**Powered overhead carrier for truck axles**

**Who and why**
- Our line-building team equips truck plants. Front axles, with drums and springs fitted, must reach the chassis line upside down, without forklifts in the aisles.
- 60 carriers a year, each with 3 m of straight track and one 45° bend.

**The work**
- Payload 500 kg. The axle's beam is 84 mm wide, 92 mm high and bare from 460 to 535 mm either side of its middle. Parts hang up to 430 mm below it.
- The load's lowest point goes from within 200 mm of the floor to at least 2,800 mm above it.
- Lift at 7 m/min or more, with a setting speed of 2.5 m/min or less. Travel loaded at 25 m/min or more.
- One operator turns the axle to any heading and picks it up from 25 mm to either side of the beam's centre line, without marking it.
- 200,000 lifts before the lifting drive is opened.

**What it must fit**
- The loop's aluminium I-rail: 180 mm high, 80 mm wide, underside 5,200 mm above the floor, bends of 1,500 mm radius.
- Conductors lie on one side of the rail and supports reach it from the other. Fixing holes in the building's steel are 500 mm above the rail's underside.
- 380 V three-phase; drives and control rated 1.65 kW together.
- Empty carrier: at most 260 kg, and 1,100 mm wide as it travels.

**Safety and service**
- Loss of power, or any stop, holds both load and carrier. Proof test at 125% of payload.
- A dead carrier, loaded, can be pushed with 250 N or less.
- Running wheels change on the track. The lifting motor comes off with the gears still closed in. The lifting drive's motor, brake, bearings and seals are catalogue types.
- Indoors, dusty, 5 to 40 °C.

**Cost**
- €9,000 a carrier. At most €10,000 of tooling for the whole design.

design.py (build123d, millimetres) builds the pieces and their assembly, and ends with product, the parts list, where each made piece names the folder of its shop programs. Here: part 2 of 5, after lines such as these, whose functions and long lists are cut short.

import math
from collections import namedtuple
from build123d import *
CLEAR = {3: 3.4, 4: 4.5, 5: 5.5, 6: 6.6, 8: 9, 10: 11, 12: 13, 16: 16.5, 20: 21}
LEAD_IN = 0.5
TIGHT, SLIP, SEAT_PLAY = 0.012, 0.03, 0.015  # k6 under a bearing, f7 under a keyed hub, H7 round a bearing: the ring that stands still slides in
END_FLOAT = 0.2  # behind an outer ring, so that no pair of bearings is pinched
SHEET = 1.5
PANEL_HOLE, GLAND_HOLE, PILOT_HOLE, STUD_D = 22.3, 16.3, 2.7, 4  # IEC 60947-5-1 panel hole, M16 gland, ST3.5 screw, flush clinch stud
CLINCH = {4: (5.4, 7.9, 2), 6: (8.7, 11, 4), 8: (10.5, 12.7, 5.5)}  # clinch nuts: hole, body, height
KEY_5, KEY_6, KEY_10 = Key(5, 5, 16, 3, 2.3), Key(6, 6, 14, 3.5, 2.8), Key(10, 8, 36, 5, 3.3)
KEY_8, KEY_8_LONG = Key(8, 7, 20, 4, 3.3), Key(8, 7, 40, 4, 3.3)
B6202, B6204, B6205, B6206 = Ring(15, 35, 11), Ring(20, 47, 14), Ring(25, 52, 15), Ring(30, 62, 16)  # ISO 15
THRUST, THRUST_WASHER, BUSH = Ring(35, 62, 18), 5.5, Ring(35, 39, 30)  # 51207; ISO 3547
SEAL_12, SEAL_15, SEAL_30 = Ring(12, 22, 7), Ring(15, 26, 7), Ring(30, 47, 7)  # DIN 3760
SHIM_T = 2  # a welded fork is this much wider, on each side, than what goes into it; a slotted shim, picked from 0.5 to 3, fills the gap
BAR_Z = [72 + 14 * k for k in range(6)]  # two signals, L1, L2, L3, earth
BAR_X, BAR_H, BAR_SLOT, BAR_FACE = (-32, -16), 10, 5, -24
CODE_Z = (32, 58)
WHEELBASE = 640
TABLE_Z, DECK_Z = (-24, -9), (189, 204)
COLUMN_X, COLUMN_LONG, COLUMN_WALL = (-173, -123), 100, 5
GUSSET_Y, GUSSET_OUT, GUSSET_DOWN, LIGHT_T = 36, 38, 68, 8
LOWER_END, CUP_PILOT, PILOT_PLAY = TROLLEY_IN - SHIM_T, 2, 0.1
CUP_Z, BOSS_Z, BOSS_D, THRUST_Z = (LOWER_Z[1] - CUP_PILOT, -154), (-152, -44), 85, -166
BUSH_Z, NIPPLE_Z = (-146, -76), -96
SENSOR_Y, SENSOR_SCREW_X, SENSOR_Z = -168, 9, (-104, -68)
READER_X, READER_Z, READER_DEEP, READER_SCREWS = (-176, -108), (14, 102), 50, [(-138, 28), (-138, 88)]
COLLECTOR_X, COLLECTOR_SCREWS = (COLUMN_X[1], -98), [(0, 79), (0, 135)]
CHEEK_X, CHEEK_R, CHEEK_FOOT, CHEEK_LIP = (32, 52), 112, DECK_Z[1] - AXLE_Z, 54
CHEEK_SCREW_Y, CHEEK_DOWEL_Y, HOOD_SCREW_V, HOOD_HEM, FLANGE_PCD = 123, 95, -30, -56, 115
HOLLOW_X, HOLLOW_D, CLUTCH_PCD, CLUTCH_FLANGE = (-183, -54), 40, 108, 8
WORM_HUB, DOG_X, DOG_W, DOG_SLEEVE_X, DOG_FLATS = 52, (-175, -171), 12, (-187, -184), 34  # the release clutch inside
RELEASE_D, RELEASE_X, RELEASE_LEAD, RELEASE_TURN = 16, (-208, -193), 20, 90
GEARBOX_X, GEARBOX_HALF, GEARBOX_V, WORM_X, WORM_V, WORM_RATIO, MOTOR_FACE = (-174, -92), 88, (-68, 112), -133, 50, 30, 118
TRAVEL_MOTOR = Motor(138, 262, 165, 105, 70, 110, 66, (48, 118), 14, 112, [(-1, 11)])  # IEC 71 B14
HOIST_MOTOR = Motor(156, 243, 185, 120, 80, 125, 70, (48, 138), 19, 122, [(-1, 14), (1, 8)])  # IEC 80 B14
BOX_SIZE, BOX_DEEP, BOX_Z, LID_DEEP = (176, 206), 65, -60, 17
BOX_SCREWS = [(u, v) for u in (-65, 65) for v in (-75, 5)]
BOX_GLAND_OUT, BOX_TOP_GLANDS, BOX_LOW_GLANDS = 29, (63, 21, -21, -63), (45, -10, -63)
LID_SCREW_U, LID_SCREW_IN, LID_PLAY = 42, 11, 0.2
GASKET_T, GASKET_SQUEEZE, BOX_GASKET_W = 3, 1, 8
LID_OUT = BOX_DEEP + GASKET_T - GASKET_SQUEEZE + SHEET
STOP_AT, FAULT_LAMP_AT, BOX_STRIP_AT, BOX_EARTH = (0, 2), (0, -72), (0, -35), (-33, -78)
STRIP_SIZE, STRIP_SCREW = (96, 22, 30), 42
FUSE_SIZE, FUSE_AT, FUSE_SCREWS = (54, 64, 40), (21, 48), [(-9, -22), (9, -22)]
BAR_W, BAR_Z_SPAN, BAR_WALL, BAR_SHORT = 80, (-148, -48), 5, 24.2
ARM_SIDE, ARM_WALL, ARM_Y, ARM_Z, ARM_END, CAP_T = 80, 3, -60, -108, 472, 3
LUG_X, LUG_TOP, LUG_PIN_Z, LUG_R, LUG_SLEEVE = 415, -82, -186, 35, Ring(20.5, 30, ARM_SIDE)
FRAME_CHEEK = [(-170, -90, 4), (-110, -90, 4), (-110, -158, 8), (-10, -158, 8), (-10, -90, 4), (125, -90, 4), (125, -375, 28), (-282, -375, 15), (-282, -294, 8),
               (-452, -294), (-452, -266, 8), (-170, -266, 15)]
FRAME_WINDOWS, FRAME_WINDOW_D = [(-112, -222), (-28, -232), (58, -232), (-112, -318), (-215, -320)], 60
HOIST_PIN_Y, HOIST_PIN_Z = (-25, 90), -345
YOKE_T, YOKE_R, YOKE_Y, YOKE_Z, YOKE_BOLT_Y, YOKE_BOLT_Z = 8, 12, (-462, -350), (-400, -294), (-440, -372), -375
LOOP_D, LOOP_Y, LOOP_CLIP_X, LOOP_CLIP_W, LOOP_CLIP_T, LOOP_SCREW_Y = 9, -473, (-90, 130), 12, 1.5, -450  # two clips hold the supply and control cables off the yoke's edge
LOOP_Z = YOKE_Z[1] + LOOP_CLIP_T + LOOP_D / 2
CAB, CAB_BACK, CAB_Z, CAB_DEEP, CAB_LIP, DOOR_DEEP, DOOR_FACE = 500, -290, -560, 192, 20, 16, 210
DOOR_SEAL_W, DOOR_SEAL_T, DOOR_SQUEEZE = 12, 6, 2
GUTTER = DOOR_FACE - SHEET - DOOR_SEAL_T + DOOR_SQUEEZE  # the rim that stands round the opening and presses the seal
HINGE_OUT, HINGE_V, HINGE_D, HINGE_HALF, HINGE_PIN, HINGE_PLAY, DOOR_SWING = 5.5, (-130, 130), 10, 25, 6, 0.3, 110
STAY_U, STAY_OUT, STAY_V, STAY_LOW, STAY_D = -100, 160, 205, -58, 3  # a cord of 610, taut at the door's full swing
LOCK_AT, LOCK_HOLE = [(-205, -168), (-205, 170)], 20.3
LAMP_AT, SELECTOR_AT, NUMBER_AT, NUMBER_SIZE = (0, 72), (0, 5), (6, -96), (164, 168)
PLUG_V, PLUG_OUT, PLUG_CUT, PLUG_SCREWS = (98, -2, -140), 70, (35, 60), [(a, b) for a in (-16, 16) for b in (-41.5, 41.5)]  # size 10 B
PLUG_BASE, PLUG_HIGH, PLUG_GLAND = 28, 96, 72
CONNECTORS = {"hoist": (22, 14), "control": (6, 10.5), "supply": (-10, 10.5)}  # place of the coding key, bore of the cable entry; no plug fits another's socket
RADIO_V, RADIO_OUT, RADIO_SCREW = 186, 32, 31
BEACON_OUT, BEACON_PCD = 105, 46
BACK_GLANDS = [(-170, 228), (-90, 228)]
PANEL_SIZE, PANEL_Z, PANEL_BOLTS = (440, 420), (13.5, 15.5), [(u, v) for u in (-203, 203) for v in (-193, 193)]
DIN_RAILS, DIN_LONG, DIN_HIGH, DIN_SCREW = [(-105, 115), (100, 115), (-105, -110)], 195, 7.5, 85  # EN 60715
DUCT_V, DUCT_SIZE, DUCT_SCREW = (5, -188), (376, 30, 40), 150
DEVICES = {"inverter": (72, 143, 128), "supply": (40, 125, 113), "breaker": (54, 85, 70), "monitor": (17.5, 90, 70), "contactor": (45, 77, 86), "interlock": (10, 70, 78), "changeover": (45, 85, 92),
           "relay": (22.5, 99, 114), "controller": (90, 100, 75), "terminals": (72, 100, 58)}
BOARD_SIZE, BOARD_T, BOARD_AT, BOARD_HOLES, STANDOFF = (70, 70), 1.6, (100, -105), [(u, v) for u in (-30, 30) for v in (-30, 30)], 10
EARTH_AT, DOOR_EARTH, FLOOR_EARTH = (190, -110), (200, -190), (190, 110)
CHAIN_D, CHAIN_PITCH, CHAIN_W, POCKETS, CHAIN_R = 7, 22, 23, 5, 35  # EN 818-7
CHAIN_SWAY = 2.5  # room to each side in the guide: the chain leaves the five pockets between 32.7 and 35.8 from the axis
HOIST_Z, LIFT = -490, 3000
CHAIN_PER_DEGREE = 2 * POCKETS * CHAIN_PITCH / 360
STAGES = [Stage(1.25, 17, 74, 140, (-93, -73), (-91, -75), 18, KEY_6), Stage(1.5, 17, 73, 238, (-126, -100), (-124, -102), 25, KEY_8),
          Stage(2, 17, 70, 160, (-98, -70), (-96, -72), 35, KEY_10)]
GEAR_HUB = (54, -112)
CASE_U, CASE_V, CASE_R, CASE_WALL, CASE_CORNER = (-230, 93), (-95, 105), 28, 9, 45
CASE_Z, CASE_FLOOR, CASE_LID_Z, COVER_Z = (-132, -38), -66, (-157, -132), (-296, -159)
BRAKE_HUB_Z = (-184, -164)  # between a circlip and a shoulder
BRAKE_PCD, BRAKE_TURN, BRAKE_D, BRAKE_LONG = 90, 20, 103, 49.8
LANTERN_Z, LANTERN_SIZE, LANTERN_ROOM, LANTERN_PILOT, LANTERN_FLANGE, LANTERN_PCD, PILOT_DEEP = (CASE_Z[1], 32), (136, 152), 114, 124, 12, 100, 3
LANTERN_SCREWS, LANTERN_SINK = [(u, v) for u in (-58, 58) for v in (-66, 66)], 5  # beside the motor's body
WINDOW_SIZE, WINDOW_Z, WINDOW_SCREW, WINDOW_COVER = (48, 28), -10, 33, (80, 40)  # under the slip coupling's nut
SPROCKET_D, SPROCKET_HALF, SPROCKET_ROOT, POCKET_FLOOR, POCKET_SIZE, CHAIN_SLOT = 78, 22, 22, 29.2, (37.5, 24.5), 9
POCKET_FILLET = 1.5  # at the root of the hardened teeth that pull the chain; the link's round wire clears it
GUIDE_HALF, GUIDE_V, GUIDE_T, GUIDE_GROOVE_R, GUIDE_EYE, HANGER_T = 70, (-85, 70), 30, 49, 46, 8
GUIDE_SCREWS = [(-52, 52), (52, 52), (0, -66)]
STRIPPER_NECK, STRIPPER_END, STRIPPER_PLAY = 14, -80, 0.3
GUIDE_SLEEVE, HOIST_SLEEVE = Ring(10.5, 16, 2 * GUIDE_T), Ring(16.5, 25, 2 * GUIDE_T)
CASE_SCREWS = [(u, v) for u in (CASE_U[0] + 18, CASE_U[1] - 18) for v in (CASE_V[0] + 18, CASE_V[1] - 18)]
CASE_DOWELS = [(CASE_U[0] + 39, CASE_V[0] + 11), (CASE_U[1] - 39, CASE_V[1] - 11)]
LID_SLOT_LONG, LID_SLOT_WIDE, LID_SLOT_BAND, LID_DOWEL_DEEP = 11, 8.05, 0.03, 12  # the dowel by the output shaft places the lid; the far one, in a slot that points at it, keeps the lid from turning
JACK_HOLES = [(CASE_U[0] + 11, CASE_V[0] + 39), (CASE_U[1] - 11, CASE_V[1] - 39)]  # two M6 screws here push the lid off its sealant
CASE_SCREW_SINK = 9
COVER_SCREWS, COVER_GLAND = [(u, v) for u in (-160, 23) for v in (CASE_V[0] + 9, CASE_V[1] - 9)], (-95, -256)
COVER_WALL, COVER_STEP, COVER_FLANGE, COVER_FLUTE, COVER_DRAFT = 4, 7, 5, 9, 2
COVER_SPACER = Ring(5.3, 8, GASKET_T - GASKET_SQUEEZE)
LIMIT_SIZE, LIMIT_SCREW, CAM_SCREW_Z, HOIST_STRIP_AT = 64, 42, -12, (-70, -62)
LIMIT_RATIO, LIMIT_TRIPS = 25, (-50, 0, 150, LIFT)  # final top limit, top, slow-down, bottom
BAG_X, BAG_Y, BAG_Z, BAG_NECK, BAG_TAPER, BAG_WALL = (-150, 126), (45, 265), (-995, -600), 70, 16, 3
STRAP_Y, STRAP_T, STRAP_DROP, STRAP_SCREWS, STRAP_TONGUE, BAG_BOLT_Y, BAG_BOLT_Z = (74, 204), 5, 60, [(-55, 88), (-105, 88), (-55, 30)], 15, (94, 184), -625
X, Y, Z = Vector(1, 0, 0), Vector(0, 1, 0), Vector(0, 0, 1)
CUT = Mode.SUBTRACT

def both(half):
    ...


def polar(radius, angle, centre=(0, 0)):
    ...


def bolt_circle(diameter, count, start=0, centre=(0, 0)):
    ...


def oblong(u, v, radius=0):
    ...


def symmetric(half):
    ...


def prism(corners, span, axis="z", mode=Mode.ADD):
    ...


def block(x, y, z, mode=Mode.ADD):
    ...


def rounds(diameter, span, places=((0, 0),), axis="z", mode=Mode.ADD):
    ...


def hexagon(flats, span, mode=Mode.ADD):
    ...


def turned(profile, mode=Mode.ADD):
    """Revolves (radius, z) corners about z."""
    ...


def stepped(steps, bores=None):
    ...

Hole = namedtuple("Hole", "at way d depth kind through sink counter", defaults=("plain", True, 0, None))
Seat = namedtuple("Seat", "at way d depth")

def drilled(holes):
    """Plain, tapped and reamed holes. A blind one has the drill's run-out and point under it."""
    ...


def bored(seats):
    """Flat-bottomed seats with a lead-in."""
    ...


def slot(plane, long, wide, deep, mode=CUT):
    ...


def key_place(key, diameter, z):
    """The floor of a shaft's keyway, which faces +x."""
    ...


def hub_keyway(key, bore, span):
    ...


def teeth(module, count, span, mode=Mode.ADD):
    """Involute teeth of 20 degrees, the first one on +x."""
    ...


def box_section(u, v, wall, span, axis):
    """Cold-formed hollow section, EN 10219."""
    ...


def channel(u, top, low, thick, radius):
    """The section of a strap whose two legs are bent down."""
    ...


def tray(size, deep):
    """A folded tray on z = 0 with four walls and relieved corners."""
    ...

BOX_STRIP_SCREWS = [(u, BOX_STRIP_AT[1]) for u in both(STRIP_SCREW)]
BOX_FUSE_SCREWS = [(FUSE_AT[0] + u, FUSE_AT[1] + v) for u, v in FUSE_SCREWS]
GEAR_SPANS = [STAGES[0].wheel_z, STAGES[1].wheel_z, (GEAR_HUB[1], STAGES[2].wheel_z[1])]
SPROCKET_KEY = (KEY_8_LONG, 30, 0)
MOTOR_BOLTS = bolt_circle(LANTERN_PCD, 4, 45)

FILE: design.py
def make_motor_rotor(m, worm=False):
    fan = (m.long - 34, m.long - 12)
    with BuildPart() as rotor:
        nose = [(17, -MOTOR_FACE - 62, -MOTOR_FACE - 25), (26, -MOTOR_FACE - 25, -MOTOR_FACE + 25), (17, -MOTOR_FACE + 25, 0)] if worm else [(m.shaft, -40, 0)]
        stepped([*nose, (B6204.bore, 0, 22), (25, 22, m.stack[0]), (m.rotor, *m.stack), (25, m.stack[1], m.barrel - 18), (B6204.bore, m.barrel - 18, fan[0]), (34, *fan)])
        with BuildSketch(Plane.XY.offset(fan[0] + 1)):
            with PolarLocations(m.outside / 4, 7):
                Rectangle(m.outside / 2 - 28, 2)
        extrude(amount=20)
        if worm:
            rounds(66, (m.barrel + 0.2, m.barrel + 7))  # brake disc
        else:
            slot(key_place(KEY_6, m.shaft, -22), 28, KEY_6.wide, KEY_6.high, Mode.ADD)
    return rotor.part


def make_motor_cowl(m):
    r = m.outside / 2
    with BuildPart() as cowl:
        turned([(r - 1.5, m.barrel - 12), (r, m.barrel - 12), (r, m.long, 14), (0, m.long), (0, m.long - 1.5), (r - 1.5, m.long - 1.5, 12.5)])
        with BuildSketch(Plane.XY.offset(m.long)):
            with PolarLocations(r * 0.52, 18):
                SlotOverall(r * 0.46, 5)
        extrude(amount=-2, mode=CUT)
    return cowl.part


def make_travel_brake():
    with BuildPart() as brake:
        turned([(36, 0), (43.5, 0), (43.5, 36), (12, 36), (12, 7.2), (36, 7.2)])
    return brake.part


def make_travel_gearbox():
    flange = (-CHEEK_X[1] - 12, -CHEEK_X[1])
    with BuildPart() as case:
        turned([(0, GEARBOX_X[1]), (62, GEARBOX_X[1]), (66, -80), (96, -74), (108, flange[0]), (108, flange[1]), (CHEEK_LIP / 2, flange[1]), (CHEEK_LIP / 2, flange[1] + 3), (0, flange[1] + 3)])
        block(both(110), (-110, -52), (GEARBOX_X[1], 0), CUT)
        for proud, span in ((0, GEARBOX_X), (2, (WORM_X - 3, WORM_X + 3))):  # the case, and the rib along its parting line
            half, top = GEARBOX_HALF + proud, GEARBOX_V[1] + proud
            prism([(-half, GEARBOX_V[0], 20), (half, GEARBOX_V[0], 20), (half, top, 20 + proud), (-half, top, 60 + proud)], span)
        rounds(6, (GEARBOX_X[0], GEARBOX_X[0] + 10), bolt_circle(CLUTCH_PCD, 6), mode=CUT)
        rounds(78, (GEARBOX_HALF - 20, MOTOR_FACE - 10), [(WORM_V, WORM_X)], "x")
        rounds(TRAVEL_MOTOR.flange, (MOTOR_FACE - 10, MOTOR_FACE), [(WORM_V, WORM_X)], "x")
        prism(oblong(both(GEARBOX_HALF - 8), (GEARBOX_V[0] + 8, GEARBOX_V[1] - 8), 52), (GEARBOX_X[0] + 8, GEARBOX_X[1] - 8), mode=CUT)  # oil room
        rounds(HOLLOW_D + 0.2, (WORM_X, flange[1] + 3), mode=CUT)
        rounds(WORM_HUB + 0.2, (GEARBOX_X[0], WORM_X), mode=CUT)
        rounds(28, (0, MOTOR_FACE), [(WORM_V, WORM_X)], "x", CUT)
        rounds(TRAVEL_MOTOR.spigot, (MOTOR_FACE - PILOT_DEEP, MOTOR_FACE), [(WORM_V, WORM_X)], "x", CUT)
        rounds(8, (flange[1] - 17, flange[1]), bolt_circle(FLANGE_PCD, 4, 45), mode=CUT)
    return case.part


def make_worm_wheel():
    with BuildPart() as wheel:  # runs loose on the hollow shaft; two slots in the end of its hub take the dogs
        stepped([(WORM_HUB, DOG_X[0], WORM_X - 12), (73, WORM_X - 12, WORM_X + 12)], [(HOLLOW_D + 0.06, DOG_X[0], WORM_X + 12)])
        block(both(DOG_W / 2 + 0.05), both(WORM_HUB), (DOG_X[0], DOG_X[1] + 0.2), CUT)
    return wheel.part


def make_hollow_shaft():
    with BuildPart() as shaft:
        stepped([(HOLLOW_D, HOLLOW_X[0], WORM_X + 12.1), (46, WORM_X + 12.1, GEARBOX_X[1] - 8.1), (HOLLOW_D, GEARBOX_X[1] - 8.1, HOLLOW_X[1])], [(25, *HOLLOW_X)])
        hub_keyway(KEY_8_LONG, 25, HOLLOW_X)
        for s in (-1, 1):
            block(both(HOLLOW_D), (s * DOG_FLATS / 2, s * HOLLOW_D), (HOLLOW_X[0], DOG_X[0]), CUT)
    return shaft.part


def make_dog_sleeve():
    face = DOG_X[0] - 0.1
    with BuildPart() as sleeve:  # slides on the hollow shaft's two flats
        rounds(WORM_HUB - 1, (DOG_SLEEVE_X[0], DOG_X[1]))
        rounds(HOLLOW_D + 0.1, (DOG_SLEEVE_X[1], DOG_X[1]), mode=CUT)
        rounds(10.2, DOG_SLEEVE_X, mode=CUT)
        for s in (-1, 1):
            block((s * DOG_W / 2, s * WORM_HUB), both(WORM_HUB), (face, DOG_X[1]), CUT)
            block(both(11), (s * (DOG_FLATS / 2 + 0.05), s * (HOLLOW_D / 2 + 1)), (DOG_SLEEVE_X[1], face))
    return sleeve.part


def make_clutch_cover():
    face = GEARBOX_X[0]
    with BuildPart() as cover:
        turned([(RELEASE_D / 2, RELEASE_X[1]), (32, RELEASE_X[1]), (32, face), (64, face), (64, face - CLUTCH_FLANGE), (42, face - CLUTCH_FLANGE), (38, face - 24, 4), (15, face - 24),
                (15, RELEASE_X[0]), (RELEASE_D / 2, RELEASE_X[0])])
        rounds(CLEAR[6], (face - CLUTCH_FLANGE, face), bolt_circle(CLUTCH_PCD, 6), mode=CUT)
    return cover.part


def make_release_lever():
    face = GEARBOX_X[0] - 24
    neck = (DOG_SLEEVE_X[0] - 0.1, DOG_SLEEVE_X[1] + 0.1)
    with BuildPart() as lever:  # a quarter turn on its steep thread draws the dogs out, and the carrier can be pushed
        stepped([(30, face - 30, RELEASE_X[0]), (RELEASE_D, RELEASE_X[0], neck[0]), (10, *neck), (20, neck[1], neck[1] + 3)])
        prism([(0, face - 28), (0, face - 16), (76, face - 6), (76, face - 16)], both(6), "x")
        rounds(12, (face - 49, face + 4), [(0, 80)])
    return lever.part


# ---------------------------------------------------------------- electrics of the drive trolley

def make_collector():
    with BuildPart() as collector:
        block(COLLECTOR_X, both(24), (BAR_Z[0] - 8, BAR_Z[-1] + 8))
        for z in BAR_Z:
            for s in (-1, 1):
                prism([(COLLECTOR_X[1], s * 10), (COLLECTOR_X[1], s * 22), (-42, s * 58), (-42, s * 46)], (z - 4, z + 4))  # sprung arm
                block((-44, BAR_FACE), (s * 28, s * 76), (z - 2, z + 2))  # carbon shoe
        rounds(CLEAR[5], COLLECTOR_X, COLLECTOR_SCREWS, "x", CUT)
    return collector.part


READER_Y = (-COLUMN_LONG / 2 - READER_DEEP, -COLUMN_LONG / 2)


def make_position_reader():
    with BuildPart() as reader:
        prism(oblong(READER_X, READER_Z, 4), READER_Y, "y")
        block((READER_X[1] - 1, READER_X[1]), (READER_Y[0] + 8, READER_Y[1] - 8), CODE_Z, CUT)  # window
        rounds(CLEAR[5], READER_Y, READER_SCREWS, "y", CUT)
    return reader.part


def make_sensor_base():
    with BuildPart() as base:
        prism(oblong(both(16), both(16), 3), (SENSOR_Z[1], TABLE_Z[0]))
        rounds(5, (TABLE_Z[0] - 12, TABLE_Z[0]), [(x, 0) for x in both(SENSOR_SCREW_X)], mode=CUT)
    return base.part


def make_sensor_head():
    with BuildPart() as head:
        prism(oblong(both(16), both(16), 7), SENSOR_Z)
        fillet(head.edges().group_by(Axis.Z)[0], 6)
    return head.part


BOX_PILOTS = [Hole((u, s * BOX_SIZE[1] / 2, LID_OUT - LID_SCREW_IN), -s * Y, PILOT_HOLE, SHEET) for s in (-1, 1) for u in both(LID_SCREW_U)]
LID_SIZE = [side + 2 * SHEET + 2 * LID_PLAY for side in BOX_SIZE]
BOX_INSIDE = [(BOX_SIZE[1] / 2 - SHEET, BOX_DEEP), (BOX_SIZE[1] / 2 - SHEET, SHEET, SHEET)]


def make_box_side():
    with BuildPart() as side:
        prism(symmetric(BOX_INSIDE), both(SHEET / 2), "x")
    return side.part


def make_box_gasket():
    span = (LID_OUT - SHEET - GASKET_T, LID_OUT - SHEET)
    with BuildPart() as gasket:  # at its free thickness: the box's rim is pressed a third into it
        for inset, mode in ((0, Mode.ADD), (BOX_GASKET_W, CUT)):
            prism(oblong(both(BOX_SIZE[0] / 2 - inset), both(BOX_SIZE[1] / 2 - inset), 1), span, mode=mode)
    return gasket.part


def make_trolley_box():
    with BuildPart() as box:  # back, roof and floor; both sides are welded in with tight seams, and the screws are set in sealant
        prism(symmetric([(BOX_SIZE[1] / 2, 0, 2 * SHEET), (BOX_SIZE[1] / 2, BOX_DEEP), *BOX_INSIDE]), both(BOX_SIZE[0] / 2), "x")
        rounds(CLEAR[6], (0, SHEET), BOX_SCREWS, mode=CUT)
        rounds(CLEAR[4], (0, SHEET), [*BOX_STRIP_SCREWS, *BOX_FUSE_SCREWS, BOX_EARTH], mode=CUT)
        rounds(GLAND_HOLE, (0, BOX_SIZE[1]), [(u, BOX_GLAND_OUT) for u in BOX_TOP_GLANDS], "y", CUT)
        rounds(GLAND_HOLE, (-BOX_SIZE[1], 0), [(u, BOX_GLAND_OUT) for u in BOX_LOW_GLANDS], "y", CUT)
        drilled(BOX_PILOTS)
    return box.part


def make_box_lid():
    with BuildPart() as lid:
        tray(LID_SIZE, LID_DEEP)
        rounds(PANEL_HOLE, (0, SHEET), [STOP_AT, FAULT_LAMP_AT], mode=CUT)
        rounds(STUD_D, (0, SHEET), [(-BOX_EARTH[0], BOX_EARTH[1])], mode=CUT)
        rounds(4, both(LID_SIZE[1]), [(u, LID_SCREW_IN) for u in both(LID_SCREW_U)], "y", CUT)
    return lid.part


def make_fuse_holder():
    wide, long, high = FUSE_SIZE
    with BuildPart() as holder:
        block(both(wide / 2), both(long / 2), (0, high - 6))
        for k in (-1, 0, 1):
            block((k * wide / 3 - 7, k * wide / 3 + 7), (16 - long / 2, long / 2 - 4), (high - 6, high))  # the fuses' carriers
        rounds(CLEAR[4], (0, high), FUSE_SCREWS, mode=CUT)
        rounds(8, (4, high), FUSE_SCREWS, mode=CUT)
    return holder.part


def make_terminal_strip():
    long, wide, high = STRIP_SIZE
    with BuildPart() as strip:
        block(both(long / 2), both(wide / 2), (0, 4))
        block(both(STRIP_SCREW - 6), both(wide / 2), (0, high))
        rounds(4, (high - 4, high), [(6 * k - 33, v) for k in range(12) for v in both(5)], mode=CUT)
        rounds(CLEAR[4], (0, 4), [(u, 0) for u in both(STRIP_SCREW)], mode=CUT)
    return strip.part


# ---------------------------------------------------------------- frame

BOSS_STEPS = [(BOSS_D, *BOSS_Z)]
BOSS_BORES = [(THRUST.outside + 0.6, BOSS_Z[0], THRUST_Z + THRUST.wide), (BUSH.outside, THRUST_Z + THRUST.wide, BOSS_Z[1])]  # the bushes centre it; the thrust washer floats
BOSS_HOLES = [Hole((BOSS_D / 2, 0, NIPPLE_Z), -X, 6, (BOSS_D - BUSH.outside) / 2 + 1, "tap")]


def make_swivel_boss():
    with BuildPart() as boss:
        stepped(BOSS_STEPS, BOSS_BORES)
        drilled(BOSS_HOLES)
    return boss.part


def make_load_bar():
    with BuildPart() as bar:
        box_section(both(BAR_W / 2), BAR_Z_SPAN, BAR_WALL, both(WHEELBASE / 2 - BAR_SHORT), "y")
        rounds(BOSS_D, BAR_Z_SPAN, [(0, y) for y in both(WHEELBASE / 2)], mode=CUT)
        drilled(BAR_VENT)
    return bar.part


BAR_VENT = [Hole((0, 0, BAR_Z_SPAN[0]), Z, 6, BAR_WALL)]
ARM_VENT = [Hole((BAR_W, 0, -ARM_SIDE / 2), Z, 6, ARM_WALL)]


def make_cross_arm():
    with BuildPart() as arm:
        box_section(both(ARM_SIDE / 2), both(ARM_SIDE / 2), ARM_WALL, (BAR_W / 2, ARM_END), "x")
        drilled(ARM_VENT)
    return arm.part


def make_arm_cap():
    with BuildPart() as cap:
        prism(oblong(both(ARM_SIDE / 2 - 1), both(ARM_SIDE / 2 - 1), 5), (ARM_END, ARM_END + CAP_T), "x")
    return cap.part


def make_arm_lug():
    top, half = LUG_TOP - LUG_PIN_Z, ARM_SIDE / 2
    with BuildPart() as lug:
        prism([(-half, top, 3), (-half, 20, 30), (-22, -LUG_R - 2, 26), (22, -LUG_R - 2, 26), (half, 20, 30), (half, top, 3)], both(LIGHT_T / 2), "y")
        rounds(CLEAR[20], both(LIGHT_T / 2), axis="y", mode=CUT)
    return lug.part


def make_frame_cheek():
    with BuildPart() as cheek:
        prism(FRAME_CHEEK, both(LIGHT_T / 2), "x")
        rounds(FRAME_WINDOW_D, both(LIGHT_T / 2), FRAME_WINDOWS, "x", CUT)
        rounds(CLEAR[16], both(LIGHT_T / 2), [(y, HOIST_PIN_Z) for y in HOIST_PIN_Y], "x", CUT)
    return cheek.part


YOKE_HOLES = [Hole((x, LOOP_SCREW_Y, YOKE_Z[1]), -Z, 5, YOKE_T, "tap") for x in LOOP_CLIP_X]


def make_yoke():
    with BuildPart() as yoke:
        prism(channel(both(CAB / 2 + SHIM_T + YOKE_T), YOKE_Z[1], YOKE_Z[0], YOKE_T, YOKE_R), YOKE_Y, "y")
        rounds(CLEAR[8], both(CAB), [(y, YOKE_BOLT_Z) for y in YOKE_BOLT_Y], "x", CUT)
        drilled(YOKE_HOLES)
    return yoke.part


def make_cable_clip():
    middle = Plane((-LOOP_CLIP_W / 2, LOOP_Y, LOOP_Z), x_dir=Y, z_dir=X)
    tab = (YOKE_Z[1], YOKE_Z[1] + LOOP_CLIP_T)
    with BuildPart() as clip:
        slot(middle, 2 * (LOOP_D + LOOP_CLIP_T), LOOP_D + 2 * LOOP_CLIP_T, LOOP_CLIP_W, Mode.ADD)
        block(both(LOOP_CLIP_W / 2), (LOOP_Y, LOOP_SCREW_Y + LOOP_CLIP_W / 2), tab)
        slot(middle, 2 * LOOP_D, LOOP_D, LOOP_CLIP_W)
        rounds(CLEAR[5], tab, [(0, LOOP_SCREW_Y)], mode=CUT)
    return clip.part


# ---------------------------------------------------------------- cabinet

OPENING = CAB / 2 - CAB_LIP
LIP_SECTION = [(0, CAB_DEEP, 2 * SHEET), (CAB_LIP - SHEET, CAB_DEEP, SHEET), (CAB_LIP - SHEET, GUTTER), (CAB_LIP, GUTTER), (CAB_LIP, CAB_DEEP - SHEET, 2 * SHEET), (SHEET, CAB_DEEP - SHEET, SHEET)]


def make_cabinet():
    right, out, t = (0, CAB), CAB / 2, SHEET
    side = [(out - u, *rest) for u, *rest in [(0, 0, 2 * t), *LIP_SECTION, (t, t, t)]]
    with BuildPart() as cabinet:  # its seams and the rim's corners are welded shut
        prism(symmetric(side), both(out - t), "y")
        for s in (-1, 1):
            block(both(OPENING + 2 * t), (s * (OPENING + t), s * out), (CAB_DEEP - t, GUTTER), CUT)
        rounds(CLEAR[8], (0, SHEET), PANEL_BOLTS, mode=CUT)
        rounds(GLAND_HOLE, (0, SHEET), BACK_GLANDS, mode=CUT)
        rounds(CLINCH[8][0], both(CAB), [(YOKE_BOLT_Z - CAB_Z, CAB_BACK - y) for y in YOKE_BOLT_Y], "x", CUT)
        for v in PLUG_V:
            prism(oblong((v - PLUG_CUT[1] / 2, v + PLUG_CUT[1] / 2), (PLUG_OUT - PLUG_CUT[0] / 2, PLUG_OUT + PLUG_CUT[0] / 2), 3), right, "x", CUT)
        rounds(PILOT_HOLE, right, [(v + b, PLUG_OUT + a) for v in PLUG_V for a, b in PLUG_SCREWS] + [(RADIO_V + v, RADIO_OUT) for v in both(RADIO_SCREW)], "x", CUT)
        rounds(12, right, [(RADIO_V, RADIO_OUT)], "x", CUT)
    return cabinet.part


def make_cabinet_end(floor):
    t, lip, root = SHEET, OPENING + 2 * SHEET - 0.5, CAB_DEEP - 3 * SHEET
    with BuildPart() as end:
        prism(oblong(both(CAB / 2), (0, CAB_DEEP), 2 * t), (0, t), "y")
        block(both(lip + t), (0, t), (root, CAB_DEEP), CUT)
        prism([(0, root), *LIP_SECTION, (t, root)], both(lip), "x")
        for s in (-1, 1):
            block((s * (lip - 2 * t), s * lip), (CAB_LIP - 2 * t, CAB_LIP), (root, GUTTER), CUT)
        if floor:
            rounds(STUD_D, (0, t), [FLOOR_EARTH], "y", CUT)
            rounds(CLEAR[4], (0, t), bolt_circle(BEACON_PCD, 4, 45, (0, BEACON_OUT)), "y", CUT)
            rounds(12, (0, t), [(0, BEACON_OUT)], "y", CUT)
        else:
            rounds(STUD_D, (0, t), [(-STAY_U, STAY_OUT)], "y", CUT)
    return end.part


def make_door():
    with BuildPart() as door:  # seen from inside
        tray((CAB, CAB), DOOR_DEEP)
        rounds(PANEL_HOLE, (0, SHEET), [LAMP_AT, SELECTOR_AT], mode=CUT)
        rounds(LOCK_HOLE, (0, SHEET), [(-u, v) for u, v in LOCK_AT], mode=CUT)
        rounds(STUD_D, (0, SHEET), [(-DOOR_EARTH[0], DOOR_EARTH[1]), (-STAY_U, STAY_V)], mode=CUT)
    return door.part


def make_door_seal():
    inner, outer = (both(OPENING + (SHEET + s) / 2) for s in both(DOOR_SEAL_W))
    span = (DOOR_FACE - SHEET - DOOR_SEAL_T, DOOR_FACE - SHEET)
    with BuildPart() as seal:  # at its free thickness: hinges and locks press the rim a third into it
        prism(oblong(outer, outer, 6), span)
        prism(oblong(inner, inner, 2), span, mode=CUT)
    return seal.part


def make_door_stay():
    top, front, loop = CAB / 2 - SHEET - STAY_D / 2, DOOR_FACE - SHEET - STAY_D / 2, STUD_D + 2 * STAY_D
    with BuildPart() as cord:
        with BuildLine(Plane.YZ) as path:
            FilletPolyline((top, STAY_OUT), (top, STAY_OUT + 14), (STAY_LOW, STAY_OUT + 14), (STAY_LOW, front), (STAY_V, front), radius=6)
        with BuildSketch(Plane((0, top, STAY_OUT))):
            Circle(0.45 * STAY_D)
        sweep(path=path.wire())
        for diameter, mode in ((loop, Mode.ADD), (STUD_D, CUT)):
            rounds(diameter, (top - STAY_D / 2, top + STAY_D / 2), [(0, STAY_OUT)], "y", mode)
            rounds(diameter, (front - STAY_D / 2, front + STAY_D / 2), [(0, STAY_V)], mode=mode)
    return cord.part


def make_number_plate():
    with BuildPart() as plate:
        prism(oblong(both(NUMBER_SIZE[0] / 2), both(NUMBER_SIZE[1] / 2), 2), (0, 1))
    return plate.part


def make_hinge_half(side, bore):
    """A knuckle with its weld land, toward the cabinet (side -1) or the door (1)."""
    with BuildPart() as half:
        turned([(bore / 2, 0), (HINGE_D / 2, 0, 0.8), (HINGE_D / 2, HINGE_HALF, 0.8), (bore / 2, HINGE_HALF)])
        prism([(-HINGE_OUT, -7 * side), (-HINGE_OUT, -13 * side), (3.5, -3.4 * side), (-3.5, -3.4 * side)], (2, HINGE_HALF - 2))
    return half.part


CAM_Z = CAB_DEEP - SHEET - DOOR_FACE


def make_lock_body():
    with BuildPart() as body:
        turned([(6, CAM_Z + 0.2), (10, CAM_Z + 0.2), (10, 0), (14, 0), (13, 4), (8.5, 4), (8.5, -3), (6, -3)])
    return body.part


def make_lock_spindle():
    with BuildPart() as spindle:
        turned([(0, CAM_Z), (5.9, CAM_Z), (5.9, -3), (8.3, -3), (8.3, -1), (0, -1)])
        block(both(4), both(4), (CAM_Z - 2.8, 4))  # 8 mm square, for the key and the tongue
        rounds(6, (CAM_Z - 3, CAM_Z + 9), mode=CUT)
    return spindle.part


def make_lock_tongue():
    with BuildPart() as tongue:
        prism([(-15, -9), (9, -9, 4), (9, 9, 4), (-15, 9)], (CAM_Z - 3, CAM_Z))
        prism(symmetric([(2, CAM_Z), (11, CAM_Z - 3), (11, CAM_Z - 6), (2, CAM_Z - 3)]), (-36, -14), "x")  # its ramps draw the door onto the seal
        block(both(4), both(4), (CAM_Z - 3, CAM_Z), CUT)
    return tongue.part


PANEL_T = PANEL_Z[1] - PANEL_Z[0]
RAIL_SCREWS = [(u + s, v) for u, v in DIN_RAILS for s in both(DIN_SCREW)]
DUCT_SCREWS = [(u, v) for v in DUCT_V for u in both(DUCT_SCREW)]
STANDOFFS = [(BOARD_AT[0] + u, BOARD_AT[1] + v) for u, v in BOARD_HOLES]
PANEL_HOLES = [Hole((u, v, PANEL_Z[1]), -Z, CLINCH[4][0], PANEL_T) for u, v in [*RAIL_SCREWS, *DUCT_SCREWS, EARTH_AT]] + [Hole((u, v, PANEL_Z[1]), -Z, 4.2, PANEL_T) for u, v in STANDOFFS]


def make_mounting_plate():
    with BuildPart() as plate:
        prism(oblong(both(PANEL_SIZE[0] / 2), both(PANEL_SIZE[1] / 2), 5), PANEL_Z)
        rounds(CLEAR[8], PANEL_Z, PANEL_BOLTS, mode=CUT)
        drilled(PANEL_HOLES)
    return plate.part


def make_din_rail():
    half = [(13.5, 0), (13.5, DIN_HIGH - 1), (17.5, DIN_HIGH - 1), (17.5, DIN_HIGH), (12.5, DIN_HIGH), (12.5, 1)]
    with BuildPart() as rail:
        prism(half + [(-v, z) for v, z in half[::-1]], both(DIN_LONG / 2), "x")
        rounds(CLEAR[4], (0, 1), [(u, 0) for u in both(DIN_SCREW)], mode=CUT)
    return rail.part


def make_duct():
    long, wide, high = DUCT_SIZE
    with BuildPart() as duct:
        block(both(long / 2), both(wide / 2), (0, high))
        block(both(long / 2), both(wide / 2 - 1.5), (1, high), CUT)
        with BuildSketch(Plane.XY.offset(10)):
            with GridLocations(20, 0, 19, 1):
                Rectangle(8, wide)
        extrude(amount=high, mode=CUT)
        rounds(CLEAR[4], (0, 1), [(u, 0) for u in both(DUCT_SCREW)], mode=CUT)
    return duct.part


def make_device(kind):
    """Switchgear for the 35 mm rail, with a row of screw terminals above and below its front."""
    wide, high, deep = DEVICES[kind]
    poles = max(2, round(wide / 12))
    with BuildPart() as device:
        block(both(wide / 2), both(high / 2), (3, deep - 14))
        block(both(wide / 2), both(high / 2 - 14), (3, deep))
        block(both(wide / 2), both(16.8), (3, DIN_HIGH), CUT)
        block(both(wide / 2), both(17.5), (DIN_HIGH - 1, DIN_HIGH), CUT)
        if kind != "interlock":
            block(both(wide / 2 - 5), both(high / 8), (deep - 1, deep), CUT)
            rounds(6, (deep - 19, deep), [((k + 0.5) * wide / poles - wide / 2, v) for k in range(poles) for v in both(high / 2 - 7)], mode=CUT)
    return device.part


def make_brake_board():
    with BuildPart() as board:
        block(both(BOARD_SIZE[0] / 2), both(BOARD_SIZE[1] / 2), (0, BOARD_T))
        rounds(3.2, (0, BOARD_T), BOARD_HOLES, mode=CUT)
    return board.part


def make_socket(kind):
    key, _ = CONNECTORS[kind]
    with BuildPart() as socket:
        prism(oblong(both(21.5), both(46.5), 4), (0, 4))
        prism(oblong(both(21.5), both(36), 5), (0, PLUG_BASE))
        prism(oblong(both(17), both(29), 3), (-14, PLUG_BASE + 10))  # insert
        block((12, 17), (key, key + 7), (PLUG_BASE, PLUG_BASE + 10), CUT)  # its slot for the plug's key
        rounds(9, both(26), [(v, 18) for v in both(22)], "x")  # latch pivots
        rounds(CLEAR[4], (0, 4), PLUG_SCREWS, mode=CUT)
    return socket.part


def make_plug(kind):
    key, entry = CONNECTORS[kind]
    with BuildPart() as plug:
        prism(oblong(both(21.5), both(36.5), 6), (PLUG_BASE, PLUG_HIGH))
        fillet(plug.edges().group_by(Axis.Z)[-1], 5)
        prism(oblong(both(17), both(29), 3), (PLUG_BASE, PLUG_HIGH - 5), mode=CUT)
        block((12.2, 17), (key + 0.2, key + 6.8), (PLUG_BASE, PLUG_BASE + 10))
        rounds(entry + 11.5, (-42, -20), [(0, PLUG_GLAND)], "x")
        rounds(entry, (-42, -16), [(0, PLUG_GLAND)], "x", CUT)
    return plug.part


def make_radio():
    with BuildPart() as radio:
        prism(oblong(both(20), both(24), 6), (0, 92))
        fillet(radio.edges().group_by(Axis.Z)[-1], 5)
        prism(oblong(both(20), both(RADIO_SCREW + 6), 6), (0, 4))
        rounds(11, (-10, 0))
        rounds(4, (0, 4), [(0, v) for v in both(RADIO_SCREW)], mode=CUT)
    return radio.part


BEACON_R, BEACON_LENS = 29, (182, 213)


def make_beacon_base():
    with BuildPart() as base:
        turned([(4, -5), (5.8, -5), (5.8, 0), (30, 0), (30, 12, 2), (17, 12), (15, 34), (BEACON_R, 44, 4), (BEACON_R, BEACON_LENS[0]), (BEACON_R - 3, BEACON_LENS[0]), (BEACON_R - 3, 48), (4, 48)])
        rounds(4, (0, 10), bolt_circle(BEACON_PCD, 4, 45), mode=CUT)
    return base.part


def make_beacon_lens():
    with BuildPart() as lens:
        turned(oblong((BEACON_R - 3, BEACON_R), BEACON_LENS))
    return lens.part


def make_beacon_sounder():
    with BuildPart() as sounder:
        turned([(0, BEACON_LENS[1]), (BEACON_R, BEACON_LENS[1]), (BEACON_R, BEACON_LENS[1] + 26, 8), (0, BEACON_LENS[1] + 26)])
    return sounder.part


def make_lamp():
    with BuildPart() as lamp:
        turned([(0, -42), (9, -42), (9, -27), (11, -27), (11, 0), (14.5, 0), (14.5, 12, 6), (0, 12)])
    return lamp.part


def make_selector():
    with BuildPart() as selector:
        turned([(0, -18), (11, -18), (11, 0), (15, 0), (15, 9, 2), (0, 9)])
        block(both(7), both(8), (-45, -18))
        slot(Plane.XY.offset(9).rotated((0, 0, -45)), 28, 7, 16, Mode.ADD)
    return selector.part


def make_stop_button():
    with BuildPart() as button:
        turned([(0, -14), (11, -14), (11, 0), (14.75, 0), (14.75, 11), (10, 11), (10, 20), (20, 20), (20, 37, 8), (0, 39)])
        block(both(7), both(8), (-47, -14))
    return button.part


def make_panel_nut(thread, flats):
    with BuildPart() as nut:
        hexagon(flats, (0, 5))
        rounds(thread, (0, 5), mode=CUT)
    return nut.part


GLAND_HIGH = 24


def make_gland():
    with BuildPart() as gland:
        turned([(0, -9), (8, -9), (8, 0), (9.5, 0), (9.5, GLAND_HIGH, 4), (0, GLAND_HIGH)])
        hexagon(20, (0, 5))
        hexagon(20, (9, 18))
        rounds(10.2, (-9, GLAND_HIGH), mode=CUT)
    return gland.part


# ---------------------------------------------------------------- hoist

def gear_train():
    """Centre and turn of the input, second, third and output shaft, with all teeth in mesh."""
    centres, turns = [(0, 0)], [0]
    for stage in STAGES[::-1]:
        centres.append(polar(stage.module * (stage.pinion + stage.wheel) / 2, stage.angle, centres[-1]))
        past = (stage.angle - turns[-1]) * stage.wheel / 360 % 1
        turns.append(stage.angle + 180 - (0.5 - past) * 360 / stage.pinion)
    return centres[::-1], turns[::-1]


CENTRES, TURNS = gear_train()
CASE_BEARINGS, LID_BEARINGS = (B6202, B6202, B6204, B6206), (B6202, B6202, B6204, B6205)
WALL_T, CASE_LID_T, RELIEF = CASE_Z[1] - CASE_FLOOR, CASE_LID_Z[1] - CASE_LID_Z[0], (7, 1.5)
CASE_SEATS = [Seat((*at, CASE_FLOOR), Z, ring.outside + SEAT_PLAY, ring.wide) for at, ring in zip(CENTRES, CASE_BEARINGS)]
CASE_OUTER_SEATS = [Seat((*CENTRES[0], CASE_Z[1]), -Z, LANTERN_PILOT, PILOT_DEEP), Seat((*CENTRES[0], CASE_Z[1] - PILOT_DEEP), -Z, SEAL_15.outside, WALL_T - B6202.wide - PILOT_DEEP),
                    Seat((0, 0, CASE_Z[1]), -Z, SEAL_30.outside, WALL_T - B6206.wide)]

CASE_RIM_HOLES = [Hole((u, v, CASE_Z[0]), Z, 8, 22, "tap", False) for u, v in CASE_SCREWS] + [Hole((u, v, CASE_Z[0]), Z, 8, 14, "ream", False, 9) for u, v in CASE_DOWELS]
MOTOR_SCREWS = [(CENTRES[0][0] + u, CENTRES[0][1] + v) for u, v in LANTERN_SCREWS]
CASE_OUTER_HOLES = [Hole((u, v, CASE_Z[1]), -Z, 8, 18, "tap", False) for u, v in MOTOR_SCREWS] + [Hole((u, v, CASE_Z[1]), -Z, 10, WALL_T, "tap") for u, v in GUIDE_SCREWS]
CASE_LOW_HOLES = [Hole((y - CHAIN_R, CASE_V[0], x), Y, 6, 13, "tap", False) for x, y in STRAP_SCREWS]


def case_outline(inset=0):
    return oblong((CASE_U[0] + inset, CASE_U[1] - inset), (CASE_V[0] + inset, CASE_V[1] - inset), CASE_R - inset)


def gear_room():
    (a, b), (c, d), e = (CASE_U[0] + CASE_WALL, CASE_U[1] - CASE_WALL), (CASE_V[0] + CASE_WALL, CASE_V[1] - CASE_WALL), CASE_CORNER
    return [(u, v, 14) for u, v in ((a + e, c), (b - e, c), (b, c + e), (b, d - e), (b - e, d), (a + e, d), (a, d - e), (a, c + e))]


def make_gear_case():
    with BuildPart() as case:  # packed with grease; the lid's face and the guide's three screws are set in sealant
        prism(case_outline(), CASE_Z)
        prism(gear_room(), (CASE_Z[0], CASE_FLOOR), mode=CUT)
        bored(CASE_SEATS + CASE_OUTER_SEATS)
        for seat in CASE_SEATS[1:3]:
            rounds(seat.d - RELIEF[0], (CASE_FLOOR, CASE_FLOOR + seat.depth + RELIEF[1]), [seat.at[:2]], mode=CUT)  # frees the inner ring
        drilled(CASE_RIM_HOLES + CASE_OUTER_HOLES + CASE_LOW_HOLES)
    return case.part


LID_SEATS = [Seat((*at, CASE_LID_Z[1]), -Z, ring.outside + SEAT_PLAY, ring.wide + END_FLOAT) for at, ring in zip(CENTRES, LID_BEARINGS)]
LID_OUTER_SEATS = [Seat((*CENTRES[0], CASE_LID_Z[0]), Z, SEAL_15.outside, CASE_LID_T - B6202.wide), Seat((0, 0, CASE_LID_Z[0]), Z, SEAL_12.outside, CASE_LID_T - B6205.wide)]
BRAKE_SCREWS = bolt_circle(BRAKE_PCD, 3, BRAKE_TURN, CENTRES[0])
LIMIT_SCREWS = [(0, v) for v in both(LIMIT_SCREW)]
HOIST_STRIP_SCREWS = [(HOIST_STRIP_AT[0] + u, HOIST_STRIP_AT[1]) for u in both(STRIP_SCREW)]
LID_INNER_HOLES = [Hole((*CASE_DOWELS[1], CASE_LID_Z[1]), -Z, 8, LID_DOWEL_DEEP, "ream", False, 9)]
LID_SLOT = Plane((*CASE_DOWELS[0], CASE_LID_Z[1]), x_dir=Vector(CASE_DOWELS[1]) - Vector(CASE_DOWELS[0]), z_dir=-Z)
LID_OUTER_HOLES = ([Hole((u, v, CASE_LID_Z[0]), Z, CLEAR[8], CASE_LID_T, counter=(15, CASE_SCREW_SINK)) for u, v in CASE_SCREWS]
                   + [Hole((u, v, CASE_LID_Z[0]), Z, 5, 13, "tap", False) for u, v in BRAKE_SCREWS + LIMIT_SCREWS + COVER_SCREWS]
                   + [Hole((u, v, CASE_LID_Z[0]), Z, 4, 10, "tap", False) for u, v in HOIST_STRIP_SCREWS])
LID_JACK_HOLES = [Hole((u, v, CASE_LID_Z[0]), Z, 6, CASE_LID_T, "tap") for u, v in JACK_HOLES]


def make_case_lid():
    with BuildPart() as lid:
        prism(case_outline(), CASE_LID_Z)
        bored(LID_SEATS + LID_OUTER_SEATS)
        for seat in LID_SEATS[1:]:
            rounds(seat.d - RELIEF[0], (CASE_LID_Z[1] - seat.depth - RELIEF[1], CASE_LID_Z[1]), [seat.at[:2]], mode=CUT)
        slot(LID_SLOT, LID_SLOT_LONG, LID_SLOT_WIDE, LID_DOWEL_DEEP)
        chamfer(lid.edges(Select.LAST).group_by(Axis.Z)[-1], LEAD_IN)
        drilled(LID_INNER_HOLES + LID_OUTER_HOLES + LID_JACK_HOLES)
    return lid.part


COVER_SEAT = COVER_Z[1] - COVER_FLANGE
COVER_SLOPE = math.tan(math.radians(COVER_DRAFT))
COVER_HOLES = [Hole((u, v, COVER_Z[1]), -Z, CLEAR[5], COVER_FLANGE) for u, v in COVER_SCREWS]
COVER_GLAND_HOLES = [Hole((COVER_GLAND[0], v - s * (COVER_STEP + (COVER_Z[1] - COVER_GLAND[1]) * COVER_SLOPE), COVER_GLAND[1]), Vector(0, *polar(1, 90 + s * (90 - COVER_DRAFT))), 16.5, COVER_WALL)
                     for v, s in ((CASE_V[1], 1), (CASE_V[0], -1))]


def drafted(inset, span):
    """The case's outline, narrowing from the cover's rim toward its end."""
    with BuildPart(mode=Mode.PRIVATE) as body:
        prism(case_outline(inset), span)
        draft(body.faces().sort_by(Axis.Z)[1:-1], Plane.XY.offset(COVER_Z[1]), -COVER_DRAFT)
    add(body.part)


def cover_form(inset, rim):
    end = COVER_Z[0] + inset
    with BuildPart(mode=Mode.PRIVATE) as form:
        drafted(COVER_STEP + inset, (end, rim))
        fillet(form.edges().group_by(Axis.Z)[0], 14 - inset)
        with Locations(*[(u, v, end) for u, v in COVER_SCREWS]):  # flutes over the screws
            Cone(*(COVER_FLUTE + inset + (COVER_Z[1] - z) * COVER_SLOPE for z in (end, rim)), rim - end, align=(Align.CENTER, Align.CENTER, Align.MIN), mode=CUT)
    return form.part


def cover_casting(stock=0, hollow=True):
    rim = COVER_Z[1] + stock
    with BuildPart(mode=Mode.PRIVATE) as casting:
        add(cover_form(0, rim))
        drafted(0, (COVER_SEAT, rim))
        fillet(casting.faces().filter_by(Plane.XY).sort_by(Axis.Z)[1].inner_wires()[0].edges(), 3)
        if hollow:
            add(cover_form(COVER_WALL, rim), mode=CUT)
    return casting.part


def make_hoist_cover():
    with BuildPart() as cover:
        add(cover_casting())
        drilled(COVER_HOLES + COVER_GLAND_HOLES)
    return cover.part


def make_cover_gasket():
    span = (COVER_Z[1], COVER_Z[1] + GASKET_T)
    with BuildPart() as gasket:  # at its free thickness: it is a third thinner when the cover sits on its spacers
        prism(case_outline(), span)
        with BuildPart(mode=CUT):
            prism(case_outline(COVER_STEP + COVER_WALL), span)
            rounds(2 * (COVER_FLUTE + COVER_WALL), span, COVER_SCREWS, mode=CUT)
        rounds(COVER_SPACER.outside, span, COVER_SCREWS, mode=CUT)
    return gasket.part


def gear_blank(number):
    stage, span = STAGES[number], GEAR_SPANS[number]
    hub = [(GEAR_HUB[0], span[0], stage.wheel_z[0])] if span != stage.wheel_z else []
    return [*hub, (stage.module * (stage.wheel + 2), *stage.wheel_z)], [(stage.bore, *span)]


def make_gear(number):
    stage = STAGES[number]
    with BuildPart() as gear:
        stepped(*gear_blank(number))
        with BuildPart(mode=CUT):
            rounds(stage.module * (stage.wheel + 4), stage.wheel_z)
            teeth(stage.module, stage.wheel, stage.wheel_z, CUT)
        hub_keyway(stage.key, stage.bore, GEAR_SPANS[number])
    return gear.part


SPROCKET_STEPS, SPROCKET_BORES = [(SPROCKET_D, *both(SPROCKET_HALF))], [(SPROCKET_KEY[1], *both(SPROCKET_HALF))]


def make_chain_wheel():
    with BuildPart() as wheel:
        stepped(SPROCKET_STEPS, SPROCKET_BORES)
        turned(oblong((SPROCKET_ROOT, SPROCKET_D), both(CHAIN_SLOT / 2)), CUT)  # for the standing links
        for k in range(POCKETS):
            out = Vector(*polar(1, 360 * k / POCKETS))
            floor = Plane(out * POCKET_FLOOR, x_dir=Z.cross(out), z_dir=out)
            with BuildPart(mode=CUT) as pocket:  # for the lying ones
                slot(floor, *POCKET_SIZE, SPROCKET_D / 2, Mode.ADD)
                fillet(pocket.faces().sort_by_distance(floor.origin)[0].edges(), POCKET_FILLET)
        hub_keyway(*SPROCKET_KEY[:2], both(SPROCKET_HALF))
    return wheel.part


GUIDE_OUTLINE = oblong(both(GUIDE_HALF), GUIDE_V, 12)
GUIDE_HOLES = [Hole((u, v, 0), Z, GUIDE_SLEEVE.outside, GUIDE_T, "ream", sink=GUIDE_SLEEVE.outside + 1) for u, v in GUIDE_SCREWS]
GUIDE_WAYS = [(CHAIN_W + 2 * CHAIN_SWAY, CHAIN_SLOT / 2), (CHAIN_D + 2 * CHAIN_SWAY, (CHAIN_W + 3) / 2)]  # width and depth: the two halves make a cross
GUIDE_ROOMS = [(2 * GUIDE_GROOVE_R, CHAIN_SLOT / 2), (SPROCKET_D + 4, SPROCKET_HALF + 0.5), (GUIDE_EYE, GUIDE_T)]


def chain_way(u, wide):
    return oblong((u - wide / 2, u + wide / 2), (GUIDE_V[0] - 6, 4), 3.5)


STRIPPER_POCKET = oblong(both(STRIPPER_NECK + STRIPPER_PLAY), (STRIPPER_END - 1, -40), 3.5)


def make_chain_stripper():
    with BuildPart() as stripper:  # stands in the wheel's groove and peels off links that cling
        prism(symmetric([(20, -13), (20, -36, 4), (STRIPPER_NECK, -44, 6), (STRIPPER_NECK, STRIPPER_END, 5)]), both(LIGHT_T / 2))
        rounds(2 * SPROCKET_ROOT + 2, both(LIGHT_T / 2), mode=CUT)
        rounds(GUIDE_SLEEVE.outside + 2 * STRIPPER_PLAY, both(LIGHT_T / 2), GUIDE_SCREWS[2:], mode=CUT)
    return stripper.part


def make_chain_guide():
    with BuildPart() as guide:
        prism(GUIDE_OUTLINE, (0, GUIDE_T))
        for diameter, deep in GUIDE_ROOMS:
            rounds(diameter, (0, deep), mode=CUT)
        for u in both(CHAIN_R):
            for wide, deep in GUIDE_WAYS:
                prism(chain_way(u, wide), (0, deep), mode=CUT)
        prism(STRIPPER_POCKET, (0, CHAIN_SLOT / 2), mode=CUT)
        drilled(GUIDE_HOLES)
    return guide.part


def make_suspension_plate():
    pins = [(y - CHAIN_R, HOIST_PIN_Z - HOIST_Z) for y in HOIST_PIN_Y]
    with BuildPart() as plate:
        prism([(-GUIDE_HALF, GUIDE_V[0], 12), (GUIDE_HALF, GUIDE_V[0], 12), (GUIDE_HALF, GUIDE_V[1], 40), (pins[1][0] + 30, pins[1][1] + 26, 24), (pins[0][0] - 30, pins[0][1] + 26, 24), (-GUIDE_HALF, GUIDE_V[1], 40)], (0, HANGER_T))
        rounds(CLEAR[16], (0, HANGER_T), pins, mode=CUT)
        rounds(CLEAR[10], (0, HANGER_T), GUIDE_SCREWS, mode=CUT)
        rounds(GUIDE_EYE - 2, (0, HANGER_T), [(0, 0), (0, 105)], mode=CUT)
    return plate.part


LANTERN_OUTLINE = oblong(both(LANTERN_SIZE[0] / 2), both(LANTERN_SIZE[1] / 2), 10)
LANTERN_END, LANTERN_FLOOR = LANTERN_Z[0] - PILOT_DEEP + 0.5, LANTERN_Z[1] - LANTERN_FLANGE
LANTERN_SEAT = Seat((0, 0, LANTERN_Z[1]), -Z, HOIST_MOTOR.spigot, LANTERN_FLANGE)
LANTERN_HOLES = ([Hole((u, v, LANTERN_Z[1]), -Z, CLEAR[8], LANTERN_Z[1] - LANTERN_Z[0], counter=(15, LANTERN_SINK)) for u, v in LANTERN_SCREWS]
                 + [Hole((u, v, LANTERN_Z[1]), -Z, CLEAR[6], LANTERN_FLANGE) for u, v in MOTOR_BOLTS])
WINDOW = oblong(both(WINDOW_SIZE[0] / 2), (WINDOW_Z - WINDOW_SIZE[1] / 2, WINDOW_Z + WINDOW_SIZE[1] / 2), 8)
WINDOW_HOLES = [Hole((u, -LANTERN_SIZE[1] / 2, WINDOW_Z), Y, 4, 10, "tap", False) for u in both(WINDOW_SCREW)]


def make_lantern():
    with BuildPart() as lantern:  # bolted to the motor from inside; the two go on and come off as one, with the gear case shut
        prism(LANTERN_OUTLINE, LANTERN_Z)
        stepped([(LANTERN_PILOT - PILOT_PLAY, LANTERN_END, LANTERN_FLOOR)])
        rounds(LANTERN_ROOM, (LANTERN_END, LANTERN_FLOOR), mode=CUT)
        prism(WINDOW, (-LANTERN_SIZE[1] / 2, 0), "y", CUT)
        bored([LANTERN_SEAT])
        drilled(LANTERN_HOLES + WINDOW_HOLES)
    return lantern.part


def make_window_cover():
    with BuildPart() as cover:
        prism(oblong(both(WINDOW_COVER[0] / 2), both(WINDOW_COVER[1] / 2), 5), (0, SHEET))
        rounds(CLEAR[4], (0, SHEET), [(u, 0) for u in both(WINDOW_SCREW)], mode=CUT)
        with BuildSketch():
            with GridLocations(8, 0, 5, 1):
                SlotOverall(22, 3.5, rotation=90)  # vents
        extrude(amount=SHEET, mode=CUT)
    return cover.part


COUPLING_Z, SET_SCREW_Z = (-37, -11, 26), -32


def make_slip_coupling():
    low, middle, high = COUPLING_Z
    with BuildPart() as coupling:
        stepped([(36, low, -27), (58, -27, -14), (44, -14, -6), (52, -6, 10), (38, 10, high)], [(14, low, middle), (HOIST_MOTOR.shaft, middle, high)])
        hub_keyway(KEY_5, 14, (low, middle))
        hub_keyway(KEY_6, HOIST_MOTOR.shaft, (middle, high))
        rounds(5, (-18, 0), [(0, SET_SCREW_Z)], "x", CUT)
    return coupling.part


def make_brake_body():
    screws = bolt_circle(BRAKE_PCD, 3, BRAKE_TURN)
    with BuildPart() as body:  # flange, armature and coil, with 0.2 of air gap
        for span in ((-7, 0), (-20, -14), (-BRAKE_LONG, -20.2)):
            turned(oblong((15.5, BRAKE_D / 2), span))
        rounds(9, (-21, 0), screws)
        rounds(5.3, (-BRAKE_LONG, 0), screws, mode=CUT)
    return body.part


def make_brake_disc():
    low, high = (z - CASE_LID_Z[0] for z in BRAKE_HUB_Z)
    with BuildPart() as disc:
        stepped([(30, low, -14), (79, -14, high)], [(14, low, high)])
        hub_keyway(KEY_5, 14, (low, high))
    return disc.part


def make_limit_switch():
    with BuildPart() as switch:
        prism(oblong(both(LIMIT_SIZE / 2), both(LIMIT_SIZE / 2), 8), (-LIMIT_SIZE, 0))
        prism(oblong(both(10), both(LIMIT_SCREW + 8), 6), (-6, 0))
        rounds(44, (-LIMIT_SIZE + 6, 0), mode=CUT)
        rounds(8.1, (-LIMIT_SIZE + 2, 0), mode=CUT)
        rounds(CLEAR[5], (-6, 0), LIMIT_SCREWS, mode=CUT)
        rounds(6, (0, LIMIT_SIZE / 2), [(0, CAM_SCREW_Z)], "x", CUT)  # way in for the set screw and its key
    return switch.part


def make_limit_input():
    with BuildPart() as hub:  # ends in the sun wheel of the switch's gearing
        stepped([(8, -30, -24), (22, -24, -5)])
        rounds(SEAL_12.bore + 0.05, (-20, -5), mode=CUT)
        rounds(4, (0, 11), [(0, CAM_SCREW_Z)], "x", CUT)
    return hub.part


def make_limit_cams():
    with BuildPart() as cams:  # the planets' carrier with four cams, each turned to the hook height at which it trips
        stepped([(8, -61, -57.9), (20, -57.9, -32), (42, -32, -24.1)])
        rounds(8.1, (-30.1, -24), mode=CUT)
        for k, lift in enumerate(LIMIT_TRIPS):
            span = (6 * k - 56, 6 * k - 52)
            rounds(34, span)
            rounds(10, span, [polar(15, -lift / CHAIN_PER_DEGREE / LIMIT_RATIO)])
    return cams.part


BAG_HOLES = [Hole((x, y, BAG_BOLT_Z), way, CLEAR[6], BAG_WALL) for x, way in zip(BAG_X, (X, -X)) for y in BAG_BOLT_Y]
